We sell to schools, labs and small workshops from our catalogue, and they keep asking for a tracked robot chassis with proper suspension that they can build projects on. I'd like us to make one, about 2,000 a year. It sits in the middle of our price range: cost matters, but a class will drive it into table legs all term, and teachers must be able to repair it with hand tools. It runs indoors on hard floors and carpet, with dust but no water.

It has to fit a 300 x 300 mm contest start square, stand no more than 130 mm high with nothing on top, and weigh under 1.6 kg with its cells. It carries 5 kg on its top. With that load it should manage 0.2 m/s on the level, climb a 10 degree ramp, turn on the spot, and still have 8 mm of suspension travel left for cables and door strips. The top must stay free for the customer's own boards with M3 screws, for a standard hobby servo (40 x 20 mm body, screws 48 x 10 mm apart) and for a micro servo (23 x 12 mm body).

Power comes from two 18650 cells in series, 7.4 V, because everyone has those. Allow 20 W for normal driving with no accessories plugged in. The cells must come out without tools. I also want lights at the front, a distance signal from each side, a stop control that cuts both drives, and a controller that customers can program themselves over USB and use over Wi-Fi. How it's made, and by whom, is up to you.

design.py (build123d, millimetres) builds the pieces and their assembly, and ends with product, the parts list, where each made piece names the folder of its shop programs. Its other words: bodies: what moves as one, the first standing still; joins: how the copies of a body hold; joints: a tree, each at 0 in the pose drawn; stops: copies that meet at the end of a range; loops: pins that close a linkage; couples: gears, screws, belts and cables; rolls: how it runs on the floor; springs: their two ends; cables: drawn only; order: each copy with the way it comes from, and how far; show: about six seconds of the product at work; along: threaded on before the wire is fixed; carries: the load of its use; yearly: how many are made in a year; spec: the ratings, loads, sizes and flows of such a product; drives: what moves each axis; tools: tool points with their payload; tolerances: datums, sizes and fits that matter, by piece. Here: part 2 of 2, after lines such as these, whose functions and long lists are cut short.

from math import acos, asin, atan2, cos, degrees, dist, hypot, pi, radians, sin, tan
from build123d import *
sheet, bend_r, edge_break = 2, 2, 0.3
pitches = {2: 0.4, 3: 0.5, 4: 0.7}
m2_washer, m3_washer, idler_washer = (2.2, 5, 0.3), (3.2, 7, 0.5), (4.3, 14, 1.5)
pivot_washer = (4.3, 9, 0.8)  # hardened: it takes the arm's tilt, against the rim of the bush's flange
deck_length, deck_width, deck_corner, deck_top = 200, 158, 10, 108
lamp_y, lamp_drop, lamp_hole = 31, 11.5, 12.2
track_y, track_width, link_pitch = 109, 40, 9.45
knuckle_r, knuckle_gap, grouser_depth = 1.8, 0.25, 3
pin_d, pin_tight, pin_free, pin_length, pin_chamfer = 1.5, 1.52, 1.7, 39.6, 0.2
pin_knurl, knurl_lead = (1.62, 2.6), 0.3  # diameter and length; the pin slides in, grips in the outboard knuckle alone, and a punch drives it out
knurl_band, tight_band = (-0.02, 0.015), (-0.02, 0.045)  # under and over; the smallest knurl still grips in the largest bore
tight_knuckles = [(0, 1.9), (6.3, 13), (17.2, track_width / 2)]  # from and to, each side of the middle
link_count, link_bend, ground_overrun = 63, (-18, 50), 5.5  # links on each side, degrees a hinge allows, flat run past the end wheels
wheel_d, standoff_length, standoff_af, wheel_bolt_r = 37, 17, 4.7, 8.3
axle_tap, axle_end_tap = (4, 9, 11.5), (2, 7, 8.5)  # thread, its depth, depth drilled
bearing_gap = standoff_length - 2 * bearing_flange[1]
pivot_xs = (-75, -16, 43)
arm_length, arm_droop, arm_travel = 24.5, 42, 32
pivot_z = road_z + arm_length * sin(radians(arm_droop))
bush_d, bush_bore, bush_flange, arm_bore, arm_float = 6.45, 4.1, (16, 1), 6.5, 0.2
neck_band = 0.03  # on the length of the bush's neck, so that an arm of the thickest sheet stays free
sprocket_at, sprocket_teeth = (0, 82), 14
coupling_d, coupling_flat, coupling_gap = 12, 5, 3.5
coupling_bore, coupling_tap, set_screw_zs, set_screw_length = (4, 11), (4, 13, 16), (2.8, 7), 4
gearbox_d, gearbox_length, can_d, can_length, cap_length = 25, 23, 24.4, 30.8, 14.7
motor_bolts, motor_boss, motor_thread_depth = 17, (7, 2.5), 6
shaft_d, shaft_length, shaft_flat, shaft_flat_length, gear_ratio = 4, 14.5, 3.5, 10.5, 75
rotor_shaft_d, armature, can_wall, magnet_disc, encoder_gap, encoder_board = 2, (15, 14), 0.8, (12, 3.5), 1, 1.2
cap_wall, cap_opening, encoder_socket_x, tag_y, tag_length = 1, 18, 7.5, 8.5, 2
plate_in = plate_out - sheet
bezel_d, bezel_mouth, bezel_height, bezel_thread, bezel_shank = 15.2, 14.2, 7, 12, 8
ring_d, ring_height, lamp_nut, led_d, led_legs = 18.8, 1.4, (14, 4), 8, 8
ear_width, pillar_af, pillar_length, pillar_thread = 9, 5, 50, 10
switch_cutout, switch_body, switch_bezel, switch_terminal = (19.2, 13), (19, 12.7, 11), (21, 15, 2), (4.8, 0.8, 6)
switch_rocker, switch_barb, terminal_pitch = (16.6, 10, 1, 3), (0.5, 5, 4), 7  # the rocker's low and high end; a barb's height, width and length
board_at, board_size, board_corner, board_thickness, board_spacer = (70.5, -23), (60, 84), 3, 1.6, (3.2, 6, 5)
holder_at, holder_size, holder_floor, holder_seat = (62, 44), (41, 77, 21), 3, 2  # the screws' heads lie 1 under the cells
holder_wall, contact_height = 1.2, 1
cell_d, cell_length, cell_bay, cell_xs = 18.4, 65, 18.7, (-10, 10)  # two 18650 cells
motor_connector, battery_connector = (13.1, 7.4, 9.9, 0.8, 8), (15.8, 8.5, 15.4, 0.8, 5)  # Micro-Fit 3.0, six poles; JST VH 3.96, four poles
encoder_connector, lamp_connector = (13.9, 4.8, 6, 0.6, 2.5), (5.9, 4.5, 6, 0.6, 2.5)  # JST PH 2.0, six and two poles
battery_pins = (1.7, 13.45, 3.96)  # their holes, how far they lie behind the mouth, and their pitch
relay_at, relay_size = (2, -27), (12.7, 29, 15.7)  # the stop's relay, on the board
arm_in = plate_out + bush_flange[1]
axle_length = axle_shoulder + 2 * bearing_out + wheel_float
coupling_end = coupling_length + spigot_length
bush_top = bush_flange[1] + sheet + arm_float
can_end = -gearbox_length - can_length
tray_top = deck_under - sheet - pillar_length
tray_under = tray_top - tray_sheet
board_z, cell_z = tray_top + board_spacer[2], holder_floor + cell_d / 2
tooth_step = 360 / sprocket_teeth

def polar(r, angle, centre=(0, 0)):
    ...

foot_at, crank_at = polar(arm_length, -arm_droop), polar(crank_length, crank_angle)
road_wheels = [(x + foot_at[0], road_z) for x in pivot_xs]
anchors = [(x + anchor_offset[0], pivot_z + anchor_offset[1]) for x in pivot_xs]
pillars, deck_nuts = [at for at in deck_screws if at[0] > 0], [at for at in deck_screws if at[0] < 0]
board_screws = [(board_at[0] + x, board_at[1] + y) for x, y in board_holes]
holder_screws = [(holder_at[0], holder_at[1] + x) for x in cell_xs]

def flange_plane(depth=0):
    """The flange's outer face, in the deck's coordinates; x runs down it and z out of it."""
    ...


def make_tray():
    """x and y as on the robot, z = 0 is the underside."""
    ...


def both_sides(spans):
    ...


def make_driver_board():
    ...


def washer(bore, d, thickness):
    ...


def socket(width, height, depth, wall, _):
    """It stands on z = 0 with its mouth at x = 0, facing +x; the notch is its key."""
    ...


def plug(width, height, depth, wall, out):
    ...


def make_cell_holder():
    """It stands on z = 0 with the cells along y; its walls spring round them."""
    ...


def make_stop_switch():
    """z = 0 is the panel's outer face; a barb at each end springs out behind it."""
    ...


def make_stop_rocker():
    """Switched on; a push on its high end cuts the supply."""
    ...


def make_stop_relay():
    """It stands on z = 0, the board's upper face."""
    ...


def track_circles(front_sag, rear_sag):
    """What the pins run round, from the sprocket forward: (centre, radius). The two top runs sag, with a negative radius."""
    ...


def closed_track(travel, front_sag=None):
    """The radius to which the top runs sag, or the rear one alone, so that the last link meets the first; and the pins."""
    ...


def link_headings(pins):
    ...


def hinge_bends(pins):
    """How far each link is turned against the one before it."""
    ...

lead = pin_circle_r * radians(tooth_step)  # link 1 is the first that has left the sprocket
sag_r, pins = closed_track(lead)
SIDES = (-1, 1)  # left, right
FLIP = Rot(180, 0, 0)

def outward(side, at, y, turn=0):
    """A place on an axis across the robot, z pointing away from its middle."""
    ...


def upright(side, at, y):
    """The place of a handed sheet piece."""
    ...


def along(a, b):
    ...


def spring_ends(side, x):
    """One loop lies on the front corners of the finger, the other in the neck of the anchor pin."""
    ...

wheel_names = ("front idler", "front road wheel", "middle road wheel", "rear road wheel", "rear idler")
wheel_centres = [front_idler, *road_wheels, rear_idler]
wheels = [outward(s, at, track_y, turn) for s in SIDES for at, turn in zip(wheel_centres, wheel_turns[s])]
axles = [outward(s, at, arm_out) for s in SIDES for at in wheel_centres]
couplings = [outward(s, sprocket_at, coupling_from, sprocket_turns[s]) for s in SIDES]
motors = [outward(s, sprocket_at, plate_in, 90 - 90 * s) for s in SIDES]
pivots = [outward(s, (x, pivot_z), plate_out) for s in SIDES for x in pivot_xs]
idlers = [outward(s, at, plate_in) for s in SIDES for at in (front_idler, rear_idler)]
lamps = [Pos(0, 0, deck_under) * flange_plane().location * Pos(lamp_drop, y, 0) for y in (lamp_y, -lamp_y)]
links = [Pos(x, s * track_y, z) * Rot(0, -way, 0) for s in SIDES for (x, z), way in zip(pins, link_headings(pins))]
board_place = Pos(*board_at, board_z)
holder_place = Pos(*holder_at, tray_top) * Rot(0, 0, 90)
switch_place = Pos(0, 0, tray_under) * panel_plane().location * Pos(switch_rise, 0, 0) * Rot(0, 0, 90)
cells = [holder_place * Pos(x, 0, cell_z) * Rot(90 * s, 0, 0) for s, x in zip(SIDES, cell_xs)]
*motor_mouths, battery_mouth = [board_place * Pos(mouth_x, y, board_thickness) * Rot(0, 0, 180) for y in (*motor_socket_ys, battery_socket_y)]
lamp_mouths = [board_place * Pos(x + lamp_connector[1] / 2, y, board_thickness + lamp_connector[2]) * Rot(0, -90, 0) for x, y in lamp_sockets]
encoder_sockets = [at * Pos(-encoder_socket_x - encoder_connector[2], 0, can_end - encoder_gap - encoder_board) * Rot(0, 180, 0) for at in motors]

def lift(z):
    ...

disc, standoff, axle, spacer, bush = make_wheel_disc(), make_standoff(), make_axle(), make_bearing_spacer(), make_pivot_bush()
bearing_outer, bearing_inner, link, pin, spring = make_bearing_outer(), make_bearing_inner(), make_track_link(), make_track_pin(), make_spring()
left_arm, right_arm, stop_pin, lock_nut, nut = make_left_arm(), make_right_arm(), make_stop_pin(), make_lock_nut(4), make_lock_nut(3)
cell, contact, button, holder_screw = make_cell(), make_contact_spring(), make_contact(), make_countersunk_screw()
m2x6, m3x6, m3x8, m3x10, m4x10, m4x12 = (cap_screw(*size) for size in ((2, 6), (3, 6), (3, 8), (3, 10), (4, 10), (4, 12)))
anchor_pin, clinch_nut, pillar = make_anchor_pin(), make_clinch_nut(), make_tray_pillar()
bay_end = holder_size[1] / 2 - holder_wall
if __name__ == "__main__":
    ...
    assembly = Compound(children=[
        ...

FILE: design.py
        *[at * face * lift(bearing_gap / 2) * bearing_inner for at in wheels for face in (FLIP, Location())],  # Bearing inner ring
        *[at * lift(-bearing_gap / 2) * spacer for at in wheels],  # Bearing spacer
        *[at * axle for at in axles],  # Axle
        *[at * lift(axle_length) * washer(*m2_washer) for at in axles],  # Axle washer
        *[at * lift(axle_length + m2_washer[2]) * m2x6 for at in axles],  # Axle end screw
        *[outward(s, at, arm_in) * FLIP * m4x10 for s in SIDES for at in road_wheels],  # Road wheel screw
        *[at * lift(z) * washer(*idler_washer) for at in idlers for z in (-idler_washer[2], sheet, sheet + idler_washer[2])],  # Idler washer
        *[at * lift(-idler_washer[2]) * FLIP * m4x12 for at in idlers],  # Idler screw
        *[upright(-1, (x, pivot_z), arm_in) * left_arm for x in pivot_xs],  # Left arm
        *[upright(1, (x, pivot_z), arm_in) * right_arm for x in pivot_xs],  # Right arm
        *[outward(s, (x + crank_at[0], pivot_z + crank_at[1]), arm_in) * stop_pin for s in SIDES for x in pivot_xs],  # Stop pin
        *[at * bush for at in pivots],  # Pivot bush
        *[at * lift(bush_top) * washer(*pivot_washer) for at in pivots],  # Pivot washer
        *[at * lift(bush_top + pivot_washer[2]) * m4x12 for at in pivots],  # Pivot screw
        *[at * lift(-sheet) * FLIP * lock_nut for at in pivots],  # Pivot nut
        *[outward(s, at, plate_in) * anchor_pin for s in SIDES for at in anchors],  # Anchor pin
        *[along(*spring_ends(s, x)) * spring for s in SIDES for x in pivot_xs],  # Spring
        *[at * link for at in links],  # Track link
        *[at * Rot(90 if at.position.Y < 0 else -90, 0, 0) * pin for at in links],  # Track pin
        lift(tray_under) * make_tray(),  # Tray-1
        *[Pos(x, y, tray_top) * pillar for x, y in pillars],  # Tray pillar
        *[Pos(x, y, tray_under) * FLIP * m3x8 for x, y in pillars],  # Tray screw
        *[Pos(x, y, tray_under) * FLIP * clinch_nut for x, y in board_screws + holder_screws],  # Clinch nut
        switch_place * make_stop_switch(),  # Stop switch-1
        switch_place * make_stop_rocker(),  # Stop rocker-1
        board_place * make_driver_board(),  # Driver board-1
        board_place * Pos(*relay_at, board_thickness) * make_stop_relay(),  # Stop relay-1
        *[Pos(x, y, tray_top) * washer(*board_spacer) for x, y in board_screws],  # Board spacer
        *[Pos(x, y, board_z + board_thickness) * washer(*m3_washer) for x, y in board_screws],  # Board washer
        *[Pos(x, y, board_z + board_thickness + m3_washer[2]) * m3x10 for x, y in board_screws],  # Board screw
        *[at * socket(*motor_connector) for at in motor_mouths],  # Motor socket
        *[at * plug(*motor_connector) for at in motor_mouths],  # Motor plug
        *[at * socket(*lamp_connector) for at in lamp_mouths],  # Lamp socket
        *[at * plug(*lamp_connector) for at in lamp_mouths],  # Lamp plug
        battery_mouth * socket(*battery_connector),  # Battery socket-1
        battery_mouth * plug(*battery_connector),  # Battery plug-1
        holder_place * make_cell_holder(),  # Cell holder-1
        *[Pos(x, y, tray_top + holder_seat) * holder_screw for x, y in holder_screws],  # Holder screw
        *[at * lift(-bay_end) * contact for at in cells],  # Cell contact spring
        *[at * lift(bay_end) * FLIP * button for at in cells],  # Cell contact
        *[at * lift(bay_end - contact_height - cell_length) * cell for at in cells],  # Cell
    ])


# ================================================================ the product
def one(name, k):
    return f"{name}-{k + 1}"


def some(name, k, count):
    """The copies of a piece that belong to the k-th of several like units."""
    return [one(name, k * count + i) for i in range(count)]


def put(copies, way=None, travel=25):
    step = {"put": copies if isinstance(copies, list) else [copies]}
    return step | {"from": list(way), "travel": travel} if way else step


def thread(d, start, end, male=False, pitch=None):
    return {"male": male, "d": d, "pitch": pitch or pitches[d], "from": list(start), "to": list(end)}


def hinge(name, on, at, y, **more):
    return {"name": name, "type": "hinge", "on": on, "moves": name, "at": [at[0], y, at[1]], "axis": [0, -1, 0], **more}


def upright_way(length, angle):
    x, z = polar(length, angle)
    return [x, 0, z]


def bearing(k):
    return [one("Bearing outer ring", k), one("Bearing inner ring", k)]


def wheel_group(w, out, back):
    """Each bearing is pressed into its disc by its flange, before the disc goes on."""
    screws = some("Disc screw", w, 6)
    return {"group": f"wheel {w + 1}", "steps": [
        put(one("Wheel disc", 2 * w)), put(bearing(2 * w), out), put(some("Standoff", w, 3), out), put(screws[:3], back),
        put(one("Axle", w), back, 45), put(one("Bearing spacer", w), out),
        {"group": f"outer disc {w + 1}", "steps": [put(one("Wheel disc", 2 * w + 1)), put(bearing(2 * w + 1), back)]}, put(f"@outer disc {w + 1}", out),
        put(screws[3:], out), put(one("Axle washer", w), out), put(one("Axle end screw", w), out)]}


def sprocket_group(i, out, back):
    screws = some("Disc screw", len(wheels) + i, 6)
    return {"group": f"sprocket {i + 1}", "steps": [
        put(one("Inner sprocket disc", i)), put(some("Standoff", len(wheels) + i, 3), out), put(screws[:3], back), put(one("Coupling", i), back, 40),
        put(one("Outer sprocket disc", i), out), put(screws[3:], out), put(one("Sprocket washer", i), out), put(one("Sprocket screw", i), out)]}


def via(at, way):
    return ["frame", list(at), list(way)]


def cable_end(place, connector, sign, across=0):
    """Where a lead meets the back of its plug, and its direction there."""
    return via((place * Pos(connector[4], across, connector[1] / 2)).position, place.x_axis.direction * sign)


def lead_through(d, finish, *points):
    return {"d": d, "finish": finish, "through": list(points)}


def track_pose(travel):
    """The running gear after the robot has driven forward by so many links."""
    now = closed_track(lead + travel * link_pitch, sag_r)[1]
    swing = link_headings(now)[0] - link_headings(pins)[0]
    pose = {"roll": travel * link_pitch}
    for side in ("left", "right"):
        pose[f"{side} sprocket"] = travel * tooth_step
        pose |= {f"{side} {name}": degrees(travel * link_pitch / (wheel_d / 2 + knuckle_r * ("idler" in name))) for name in wheel_names}
        pose[f"{side} link 1"] = (swing + 180) % 360 - 180
        pose |= {f"{side} link {k + 2}": a - b for k, (a, b) in enumerate(zip(hinge_bends(now), hinge_bends(pins)))}
    return {name: round(value, 4) for name, value in pose.items()}


ARMS = ("front arm", "middle arm", "rear arm")
MOTOR_PARTS = ("Gearbox", "Motor can", "Motor rotor", "Output shaft", "Encoder magnet", "Encoder board", "Encoder socket", "Encoder cap")
UPWARD, DOWNWARD, FORWARD, REARWARD = (0, 0, 1), (0, 0, -1), (-1, 0, 0), (1, 0, 0)
lamp_way, clinch_nuts = flange_plane().z_dir, some("Clinch nut", 0, len(board_screws + holder_screws))
bodies, joints, joins, stops, loops, couples, springs, drives, cables = {"frame": []}, [], [], [], [], [], [], [], []
side_steps, track_steps, closing_link, closing_swing = [], [], 5, 45

for i, (s, side) in enumerate(zip(SIDES, ("left", "right"))):
    out, back, y, plate = (0, s, 0), (0, -s, 0), s * track_y, f"{side.title()} side plate-1"
    steps = [put(plate), put([one(name, i) for name in MOTOR_PARTS], back), put(some("Motor screw", i, 2), out), put(some("Anchor pin", i, 3), out)]

    for k, (name, centre) in enumerate(zip(wheel_names, wheel_centres)):
        w, carrier = 5 * i + k, "frame"
        rings = some("Bearing outer ring", w, 2)
        bodies[f"{side} {name}"] = some("Wheel disc", w, 2) + some("Standoff", w, 3) + some("Disc screw", w, 6) + rings
        joins += [[ring_copy, disc_copy, "press"] for ring_copy, disc_copy in zip(rings, some("Wheel disc", w, 2))]
        steps.append(wheel_group(w, out, back))
        if "idler" in name:
            inner, *outer = some("Idler washer", 2 * i + k // 4, 3)
            steps += [*(put(copy, out) for copy in outer), put(f"@wheel {w + 1}", out, 45), put(inner, back), put(one("Idler screw", 2 * i + k // 4), back)]
        else:
            a, x, carrier, arm = 3 * i + k - 1, pivot_xs[k - 1], f"{side} {ARMS[k - 1]}", one(f"{side.title()} arm", k - 1)
            bodies[carrier] = [arm, one("Stop pin", a), one("Road wheel screw", a), *some("Bearing inner ring", w, 2),
                               *(one(piece, w) for piece in ("Axle", "Bearing spacer", "Axle washer", "Axle end screw"))]
            joints.append(hinge(carrier, "frame", (x, pivot_z), s * (arm_in + sheet / 2), range=[0, arm_travel]))
            joins += [[one("Stop pin", a), arm, "stake"], [one("Anchor pin", a), plate, "press"]]
            stops += [{"joint": carrier, "at": at, "between": [one("Stop pin", a), plate]} for at in (0, arm_travel)]
            finger, anchor = spring_ends(s, x)
            springs.append({"copy": one("Spring", a), "from": [carrier, list(finger)], "to": ["frame", list(anchor)]})
            steps += [{"group": carrier, "steps": [put(arm), put(one("Stop pin", a), back), put(one("Pivot bush", a), back),
                                                   put(f"@wheel {w + 1}", out), put(one("Road wheel screw", a), back)]},
                      put(f"@{carrier}", out, 45), put(one("Pivot washer", a), out, 45), put(one("Pivot screw", a), out, 55),
                      put(one("Pivot nut", a), back), put(one("Spring", a), out, 45)]
        joints.append(hinge(f"{side} {name}", carrier, centre, y))

    bodies[f"{side} sprocket"] = [*(one(piece, i) for piece in ("Output shaft", "Coupling", "Inner sprocket disc", "Outer sprocket disc", "Sprocket washer", "Sprocket screw")),
                                  *some("Set screw", i, 2), *some("Standoff", len(wheels) + i, 3), *some("Disc screw", len(wheels) + i, 6)]
    bodies[f"{side} rotor"] = [one("Motor rotor", i), one("Encoder magnet", i)]
    joints += [hinge(f"{side} sprocket", "frame", sprocket_at, s * plate_in), hinge(f"{side} rotor", "frame", sprocket_at, s * (plate_in + can_end + can_length / 2))]
    couples.append({"follows": f"{side} rotor", "drive": f"{side} sprocket", "ratio": gear_ratio, "between": [one("Motor rotor", i), one("Output shaft", i)], "unit": True})
    drives.append({"joint": f"{side} sprocket", "by": [one("Motor can", i), one("Motor rotor", i)], "brake": False,
                   "rated": 0.29, "peak": 0.8, "speed": 840})  # at the bridge's 3.9 A, on full cells; at its own 9 V the motor gives 0.93 N m and 900 degrees a second
    steps += [sprocket_group(i, out, back), put(f"@sprocket {i + 1}", out, 45), put(some("Set screw", i, 2), tuple(couplings[i].x_axis.direction))]
    side_steps += [{"group": f"{side} side", "steps": steps}, put(f"@{side} side", out, 80)]

    joints.append(hinge(f"{side} link 1", "frame", track_circles(sag_r, sag_r)[1][0], y, range=[-15, 15], limp=True))
    link_copies, pin_copies, ways = some("Track link", i, link_count), some("Track pin", i, link_count), link_headings(pins)
    for k, bend in enumerate([0] + hinge_bends(pins)):
        bodies[f"{side} link {k + 1}"] = [link_copies[k], pin_copies[k]]
        joins.append([pin_copies[k], link_copies[k], "press"])
        if k:
            joints.append(hinge(f"{side} link {k + 1}", f"{side} link {k}", pins[k], y, range=[round(end - bend, 1) for end in link_bend], limp=True))
    loops.append({"between": [f"{side} link {link_count}", f"{side} link 1"], "at": [pins[0][0], y, pins[0][1]], "axis": [0, -1, 0]})
    for k in [*range(closing_link + 1, link_count), *range(closing_link)]:
        track_steps += [put(link_copies[k], upright_way(1, ways[k] - 90), 15)] + [put(pin_copies[k], out, 45)] * (k != closing_link + 1)
    x, z = pins[closing_link]
    track_steps += [{"put": [link_copies[closing_link]], "turn": {"at": [x, y, z], "axis": [0, -1, 0], "angle": closing_swing},
                     "path": [upright_way(12, ways[closing_link] + closing_swing), [0, s * 45, 0]]},
                    put(pin_copies[closing_link:closing_link + 2], out, 45)]

    joins += [[one("Motor socket", i), "Driver board-1", "solder"], [one("Lamp socket", i), "Driver board-1", "solder"],
              *([one(f"{name} plug", i), one(f"{name} socket", i), "press"] for name in ("Motor", "Encoder", "Lamp")),  # plugs latch
              [one("Cell", i), "Cell holder-1", "snap"]]
    cables.append(lead_through(2.5, "black plastic", cable_end(motor_mouths[i], motor_connector, 1), cable_end(encoder_sockets[i], encoder_connector, -1)))
    for pole, colour in zip(SIDES, ("red plastic", "black plastic")):
        beside, tag = ((motors[i] * Pos(x, pole * across, can_end - encoder_gap - encoder_board - tag_length / 2)).position
                       for x, across in ((-can_d / 2, (encoder_connector[0] + cap_opening) / 4), (-1, tag_y)))
        cables.append(lead_through(1.5, colour, cable_end(motor_mouths[i], motor_connector, 1, pole * s * 3), via(beside, FORWARD), via(tag, FORWARD)))
    start, legs = cable_end(lamp_mouths[i], lamp_connector, 1), (lamps[i] * lift(ring_height - bezel_shank - led_legs)).position
    cables.append(lead_through(2, "black plastic", start, via(Vector(start[1]) + Vector(-12, 0, 13), FORWARD),
                               via((sprocket_at[0], s * lamp_y, sprocket_at[1] + can_d / 2 + 1), FORWARD), via(legs, lamp_way)))

# Supply: two 18650 cells in series, 7.4 V (8.4 V full), 9.2 A at most. From the holder's protection circuit (10 A, trips at 20 A) a 1 mm2 pair
#   runs to the battery plug J1 (10 A); then come the 10 A slow fuse and, on a second pair from J1, the red rocker on the rear panel (16 A),
#   which is the stop and cuts both drives. The cells lift out to the rear, or an 8.4 V 1 A charger feeds them in place through the DC socket J6.
#   Behind the rocker an ideal diode (a MOSFET with its controller) passes current from the cells only. It blocks cells that are put in the
#   wrong way round, and what rolling motors feed back; a 10 V TVS diode on VM clamps that.
# Stop relay: its 6 V coil (75 mA) is fed between the rocker and the ideal diode, through a small diode of its own, so that only cells put in
#   the right way round can pull it. At rest its two contacts short the motors, each on the motor's side of its resettable fuse. The coil's supply
#   also gates the bridges' signals, 50 ms late when it comes on, so that no bridge drives into a closed contact.
# VM, 7.4 V: a MOSFET bridge for each motor, by J2 (left) and J4 (right), with dead time in its gate network; a shunt and comparator hold it to
#   3.9 A, also in reversal. A motor takes 1.2 A rated and 3.7 A stalled, when its own 1.5 A resettable fuse opens. The current runs through
#   5 A contacts and two 0.5 mm2 wires that are soldered to the motor's tags; the encoder plug's two motor poles stay empty. With no signal the bridges brake.
# 5 V, 2 A step-down converter: both Hall encoders (10 mA each, phases A and B, four wires from J2 and J4 to the encoder plugs),
#   both lamps (20 mA each, J3 and J5), and 1.4 A for the owner's two servo headers and the signal header.
# 3.3 V, 0.8 A regulator, from 5 V or USB: the ESP32-S3 controller, which reads both motors' currents and the cells' voltage. Its program is
#   the owner's, loaded through the USB-C socket J7 at the rear edge, also while the drives are switched off. A TVS array guards that socket.
holder_front = holder_at[0] - holder_size[1] / 2
for s, colour in zip(SIDES, ("red plastic", "black plastic")):
    to_cells, to_stop = (cable_end(battery_mouth, battery_connector, 1, (pair - s / 2) * battery_pins[2]) for pair in SIDES)
    terminal = (switch_place * Pos(-s * terminal_pitch / 2, 0, -switch_body[2] - switch_terminal[2])).position
    cables += [lead_through(2, colour, to_cells, via((holder_front - 12 + 1.5 * s, (to_cells[1][1] + holder_at[1]) / 2, tray_top + 6), (0, 1, 0)),
                            via((holder_front, holder_at[1] - 2 * s, tray_top + 6), REARWARD)),
               lead_through(2, "red plastic", to_stop, via(Vector(to_stop[1]) + Vector(-9.5, 0, 9.5), UPWARD),
                            via(Vector(to_stop[1]) + Vector(0, 0, 19), REARWARD), via(terminal, REARWARD))]

show_links, show_steps, ride = 10, 8, 1
drive_out = [track_pose(k / show_steps) for k in range(show_links * show_steps + 1)]
all_arms = [f"{side} {arm}" for side in ("left", "right") for arm in ARMS]
show = [{"move": dict.fromkeys(all_arms, ride), "light": True, "seconds": 0.2},
        *({"move": pose, "seconds": 0.025, "steady": True} for pose in drive_out[1:]),
        *({"move": {name: arm_travel - 2 if arm in name else ride for name in all_arms}, "seconds": 0.45} for arm in (*ARMS, "none")),
        *({"move": pose, "seconds": 0.025, "steady": True} for pose in drive_out[-2::-1]),
        {"move": dict.fromkeys(all_arms, 0), "seconds": 0.2}]

GEARMOTOR = "geared DC motor 25 mm, 9 V 1.2 A (4.5 A stalled), 150 rpm, 75:1 spur gearbox, Hall encoder 5 V"
LAMP = "LED lamp 8 mm white 3 V 20 mA in a chrome holder M12"
HOLDER = "holder for two 18650 cells in series, with 10 A protection circuit, balancer, thermistor and leads"
STOP = "snap-in rocker switch 21 x 15, red, 16 A 24 V DC"
BALL_BEARING = "flanged ball bearing MF84ZZ 4 x 8 x 3"
HARD_WASHER = "hardened washer 4.3 x 9 x 0.8, 300 HV"
STAINLESS, ALUMINIUM = "stainless steel 304", "aluminium 5052-H32"


def made(folder, material, finish, **more):
    return {"folder": folder, "material": material, "finish": finish, **more}


def bought(name, material, finish, grams, **more):
    return {"bought": name, "material": material, "finish": finish, "grams": grams, **more}


def standard(name, finish="stainless steel"):
    return {"bought": name, "finish": finish}


product = {
    "name": "Suspended tracked robot chassis",
    "yearly": 2000,
    "pieces": {
        "Deck": made("deck", ALUMINIUM, "black anodised"),
        "Left side plate": made("left_side_plate", ALUMINIUM, "black anodised"),
        "Right side plate": made("right_side_plate", ALUMINIUM, "black anodised"),
        "Left arm": made("left_arm", STAINLESS, "stainless steel"),
        "Right arm": made("right_arm", STAINLESS, "stainless steel"),
        "Tray": made("tray", ALUMINIUM, "black anodised"),
        "Stop pin": made("stop_pin", STAINLESS, "stainless steel", set=True),
        "Pivot bush": made("pivot_bush", "brass C360", "brass"),
        "Spring": made("spring", "spring steel", "blackened steel"),
        "Wheel disc": made("wheel_disc", ALUMINIUM, "aluminium"),
        "Axle": made("axle", "stainless steel 303", "stainless steel",
                     threads=[thread(4, (0, 0, 0), (0, 0, axle_tap[1])), thread(2, (0, 0, axle_length), (0, 0, axle_length - axle_end_tap[1]))]),
        "Bearing spacer": made("bearing_spacer", "aluminium 6061-T6", "aluminium"),
        "Inner sprocket disc": made("inner_sprocket_disc", ALUMINIUM, "aluminium"),
        "Outer sprocket disc": made("outer_sprocket_disc", ALUMINIUM, "aluminium"),
        "Coupling": made("coupling", "aluminium 6061-T6", "aluminium",
                         threads=[thread(4, (0, 0, coupling_end), (0, 0, coupling_end - coupling_tap[1])),
                                  *(thread(3, (coupling_d / 2, 0, z), (coupling_bore[0] / 2, 0, z)) for z in set_screw_zs)]),
        "Track link": made("track_link", "acetal (POM)", "#1c1d21 plastic"),
        "Track pin": made("track_pin", STAINLESS, "stainless steel"),
        "Driver board": made("driver_board", "FR4", "black plastic"),
        "Gearbox": bought(GEARMOTOR, "steel", "zinc steel", 36,
                          threads=[thread(3, (s * motor_bolts / 2, 0, 0), (s * motor_bolts / 2, 0, -motor_thread_depth)) for s in SIDES]),
        "Motor can": bought(GEARMOTOR, "steel", "zinc steel", 35),
        "Motor rotor": bought(GEARMOTOR, "steel", "copper", 16),
        "Output shaft": bought(GEARMOTOR, "steel", "stainless steel", 3),
        "Encoder magnet": bought(GEARMOTOR, "ferrite", "dark grey plastic", 1.5),
        "Encoder board": bought(GEARMOTOR, "FR4", "green plastic", 1.5),
        "Encoder socket": bought(GEARMOTOR, "PA6", "white plastic", 0.4),
        "Encoder cap": bought(GEARMOTOR, "ABS", "black plastic", 1.6),
        "Lamp bezel": bought(LAMP, "ABS", "chrome", 1.5, threads=[thread(bezel_thread, (0, 0, 0), (0, 0, ring_height - bezel_shank), True, 0.75)]),
        "Lamp ring": bought(LAMP, "PA6", "white plastic", 0.3),
        "LED": bought(LAMP, "acrylic", "clear", 0.7),
        "Lamp nut": bought("panel nut M12 x 0.75", "brass", "chrome", 1.2, threads=[thread(bezel_thread, (0, 0, 0), (0, 0, lamp_nut[1]), pitch=0.75)]),
        "Bearing outer ring": bought(BALL_BEARING, "bearing steel 100Cr6", "steel", 0.45),
        "Bearing inner ring": bought(BALL_BEARING, "bearing steel 100Cr6", "steel", 0.2),
        "Standoff": bought("brass hexagon standoff M3 x 17, female", "brass", "brass", 1.9, threads=[thread(3, (0, 0, 0), (0, 0, standoff_length))]),
        "Cell holder": bought(HOLDER, "PP", "black plastic", 16),
        "Cell contact spring": bought(HOLDER, "spring steel", "steel", 0.5),
        "Cell contact": bought(HOLDER, "steel", "steel", 0.2),
        "Cell": standard("CELL 18650", "black plastic"),
        "Stop switch": bought(STOP, "PA6", "black plastic", 3.5),
        "Stop rocker": bought(STOP, "PA6", "red plastic", 0.5),
        "Stop relay": bought("relay 29 x 12.7 x 15.7, two changeover contacts 8 A, coil 6 V DC 400 mW", "PA6", "black plastic", 13),
        "Tray pillar": bought("aluminium hexagon standoff M3 x 50, female", "aluminium 6061-T6", "black anodised", 2.5,
                              threads=[thread(3, (0, 0, 0), (0, 0, pillar_thread)), thread(3, (0, 0, pillar_length), (0, 0, pillar_length - pillar_thread))]),
        "Motor socket": bought("Micro-Fit 3.0 header, 6 poles, 5 A", "PA6", "black plastic", 1),
        "Motor plug": bought("Micro-Fit 3.0 plug, 6 poles, 5 A", "PA6", "black plastic", 1),
        "Battery socket": bought("JST VH header, 4 poles, 10 A", "PA6", "white plastic", 1.3),
        "Battery plug": bought("JST VH plug, 4 poles, 10 A", "PA6", "white plastic", 1),
        "Lamp socket": bought("JST PH header, 2 poles", "PA6", "white plastic", 0.2),
        "Lamp plug": bought("JST PH plug, 2 poles", "PA6", "white plastic", 0.1),
        "Encoder plug": bought("JST PH plug, 6 poles, 2 A", "PA6", "white plastic", 0.3),
        "Board spacer": bought("nylon spacer 3.2 x 6 x 5", "PA6", "black plastic", 0.1),
        "Idler washer": bought("washer 4.3 x 14 x 1.5", STAINLESS, "stainless steel", 1.6),
        "Pivot washer": bought(HARD_WASHER, "steel C45", "zinc steel", 0.3),
        "Sprocket washer": bought(HARD_WASHER, "steel C45", "zinc steel", 0.3),
        "Board washer": standard("NYLON M3", "white plastic"),
        "Axle washer": standard("ISO7089 M2"),
        "Anchor pin": bought("grooved pin with neck DIN 1469 C 4 x 10", "stainless steel 303", "stainless steel", 0.9),
        "Clinch nut": standard("CLINCH M3", "blackened steel"),
        "Deck screw": standard("ISO4762 M3x10"),
        "Disc screw": standard("ISO4762 M3x8"),
        "Board screw": standard("ISO4762 M3x10"),
        "Tray screw": standard("ISO4762 M3x8"),
        "Holder screw": bought("nylon countersunk screw M3 x 5", "PA6", "black plastic", 0.1,  # no metal lies under the cells
                               threads=[thread(3, (0, 0, -1.86), (0, 0, -5), True)]),
        "Motor screw": standard("ISO4762 M3x6"),
        "Axle end screw": standard("ISO4762 M2x6"),
        "Road wheel screw": standard("ISO4762 M4x10"),
        "Idler screw": standard("ISO4762 M4x12"),
        "Pivot screw": standard("ISO4762 M4x12"),
        "Sprocket screw": standard("ISO4762 M4x12"),
        "Set screw": standard("ISO4026 M3x4", "blackened steel"),
        "Deck nut": standard("ISO10511 M3"),
        "Pivot nut": standard("ISO10511 M4"),
    },
    "bodies": bodies,
    "joins": joins + [["Stop relay-1", "Driver board-1", "solder"], ["Battery socket-1", "Driver board-1", "solder"], ["Battery plug-1", "Battery socket-1", "press"],  # it latches
                      *([nut_copy, "Tray-1", "press"] for nut_copy in clinch_nuts),  # the sheet flows into their undercut
                      ["Stop switch-1", "Tray-1", "snap"]],
    "joints": joints,
    "stops": stops,
    "loops": loops,
    "couples": couples,
    "springs": springs,
    "drives": drives,
    "cables": cables,
    "rolls": {"along": [-1, 0, 0], "wheels": []},  # it runs on its tracks, which the sprockets drive; no wheel touches the floor
    "tools": [{"on": "Deck-1", "at": [0, 0, deck_top], "payload_kg": 5}],
    "carries": [{"on": ["Deck-1"], "newtons": 50}],

    "order": [
        put("Deck-1"),
        *(put([one(name, i) for name in ("Lamp bezel", "Lamp ring", "LED")], lamp_way) for i in (0, 1)),
        put(some("Lamp nut", 0, 2), -lamp_way),
        *side_steps,
        put(some("Deck screw", 0, 8), UPWARD), put(some("Deck nut", 0, 4), DOWNWARD), put(some("Tray pillar", 0, 4), DOWNWARD),
        put(some("Encoder plug", 0, 2), REARWARD, 8),
        {"group": "electrics", "steps": [
            put("Tray-1"), put(clinch_nuts, DOWNWARD), put(some("Board spacer", 0, 4), UPWARD),
            {"group": "controller", "steps": [put("Driver board-1"), put([*some("Motor socket", 0, 2), *some("Lamp socket", 0, 2), "Battery socket-1", "Stop relay-1"], UPWARD)]},
            put("@controller", UPWARD), put(some("Board washer", 0, 4), UPWARD), put(some("Board screw", 0, 4), UPWARD),
            put(["Cell holder-1", *some("Cell contact spring", 0, 2), *some("Cell contact", 0, 2)], UPWARD), put(some("Holder screw", 0, 2), UPWARD),
            put(["Stop switch-1", "Stop rocker-1"], REARWARD), put("Battery plug-1", FORWARD, 15), put(some("Lamp plug", 0, 2), UPWARD, 8)]},
        put("@electrics", DOWNWARD, 95), put(some("Tray screw", 0, 4), DOWNWARD),
        put(some("Motor plug", 0, 2), FORWARD, 10),
        *track_steps,
        {"put": some("Cell", 0, 2), "path": [[0, 0, holder_size[2]], [holder_size[1], 0, 0]]},
    ],
    "show": show,
    "tolerances": {
        "Track link": {"features": [{"at": [0, (a + b) / 2, 0], "d": pin_tight, "size": list(tight_band)} for a, b in both_sides(tight_knuckles)]},
        "Track pin": {"features": [{"at": [0, 0, (pin_length - pin_knurl[1]) / 2], "d": pin_knurl[0], "size": list(knurl_band)}]},
        "Pivot bush": {"datums": [[(bush_d + bush_flange[0]) / 4, 0, bush_flange[1]], [bush_d / 2, 0, bush_flange[1] + sheet / 2]],
                       "features": [{"at": [(bush_bore + bush_d) / 4, 0, bush_top], "place": neck_band}]},
    },
    "spec": {"size": [269, 258, 111], "grams": 1420, "volts": 7.4, "watts": 20},
}
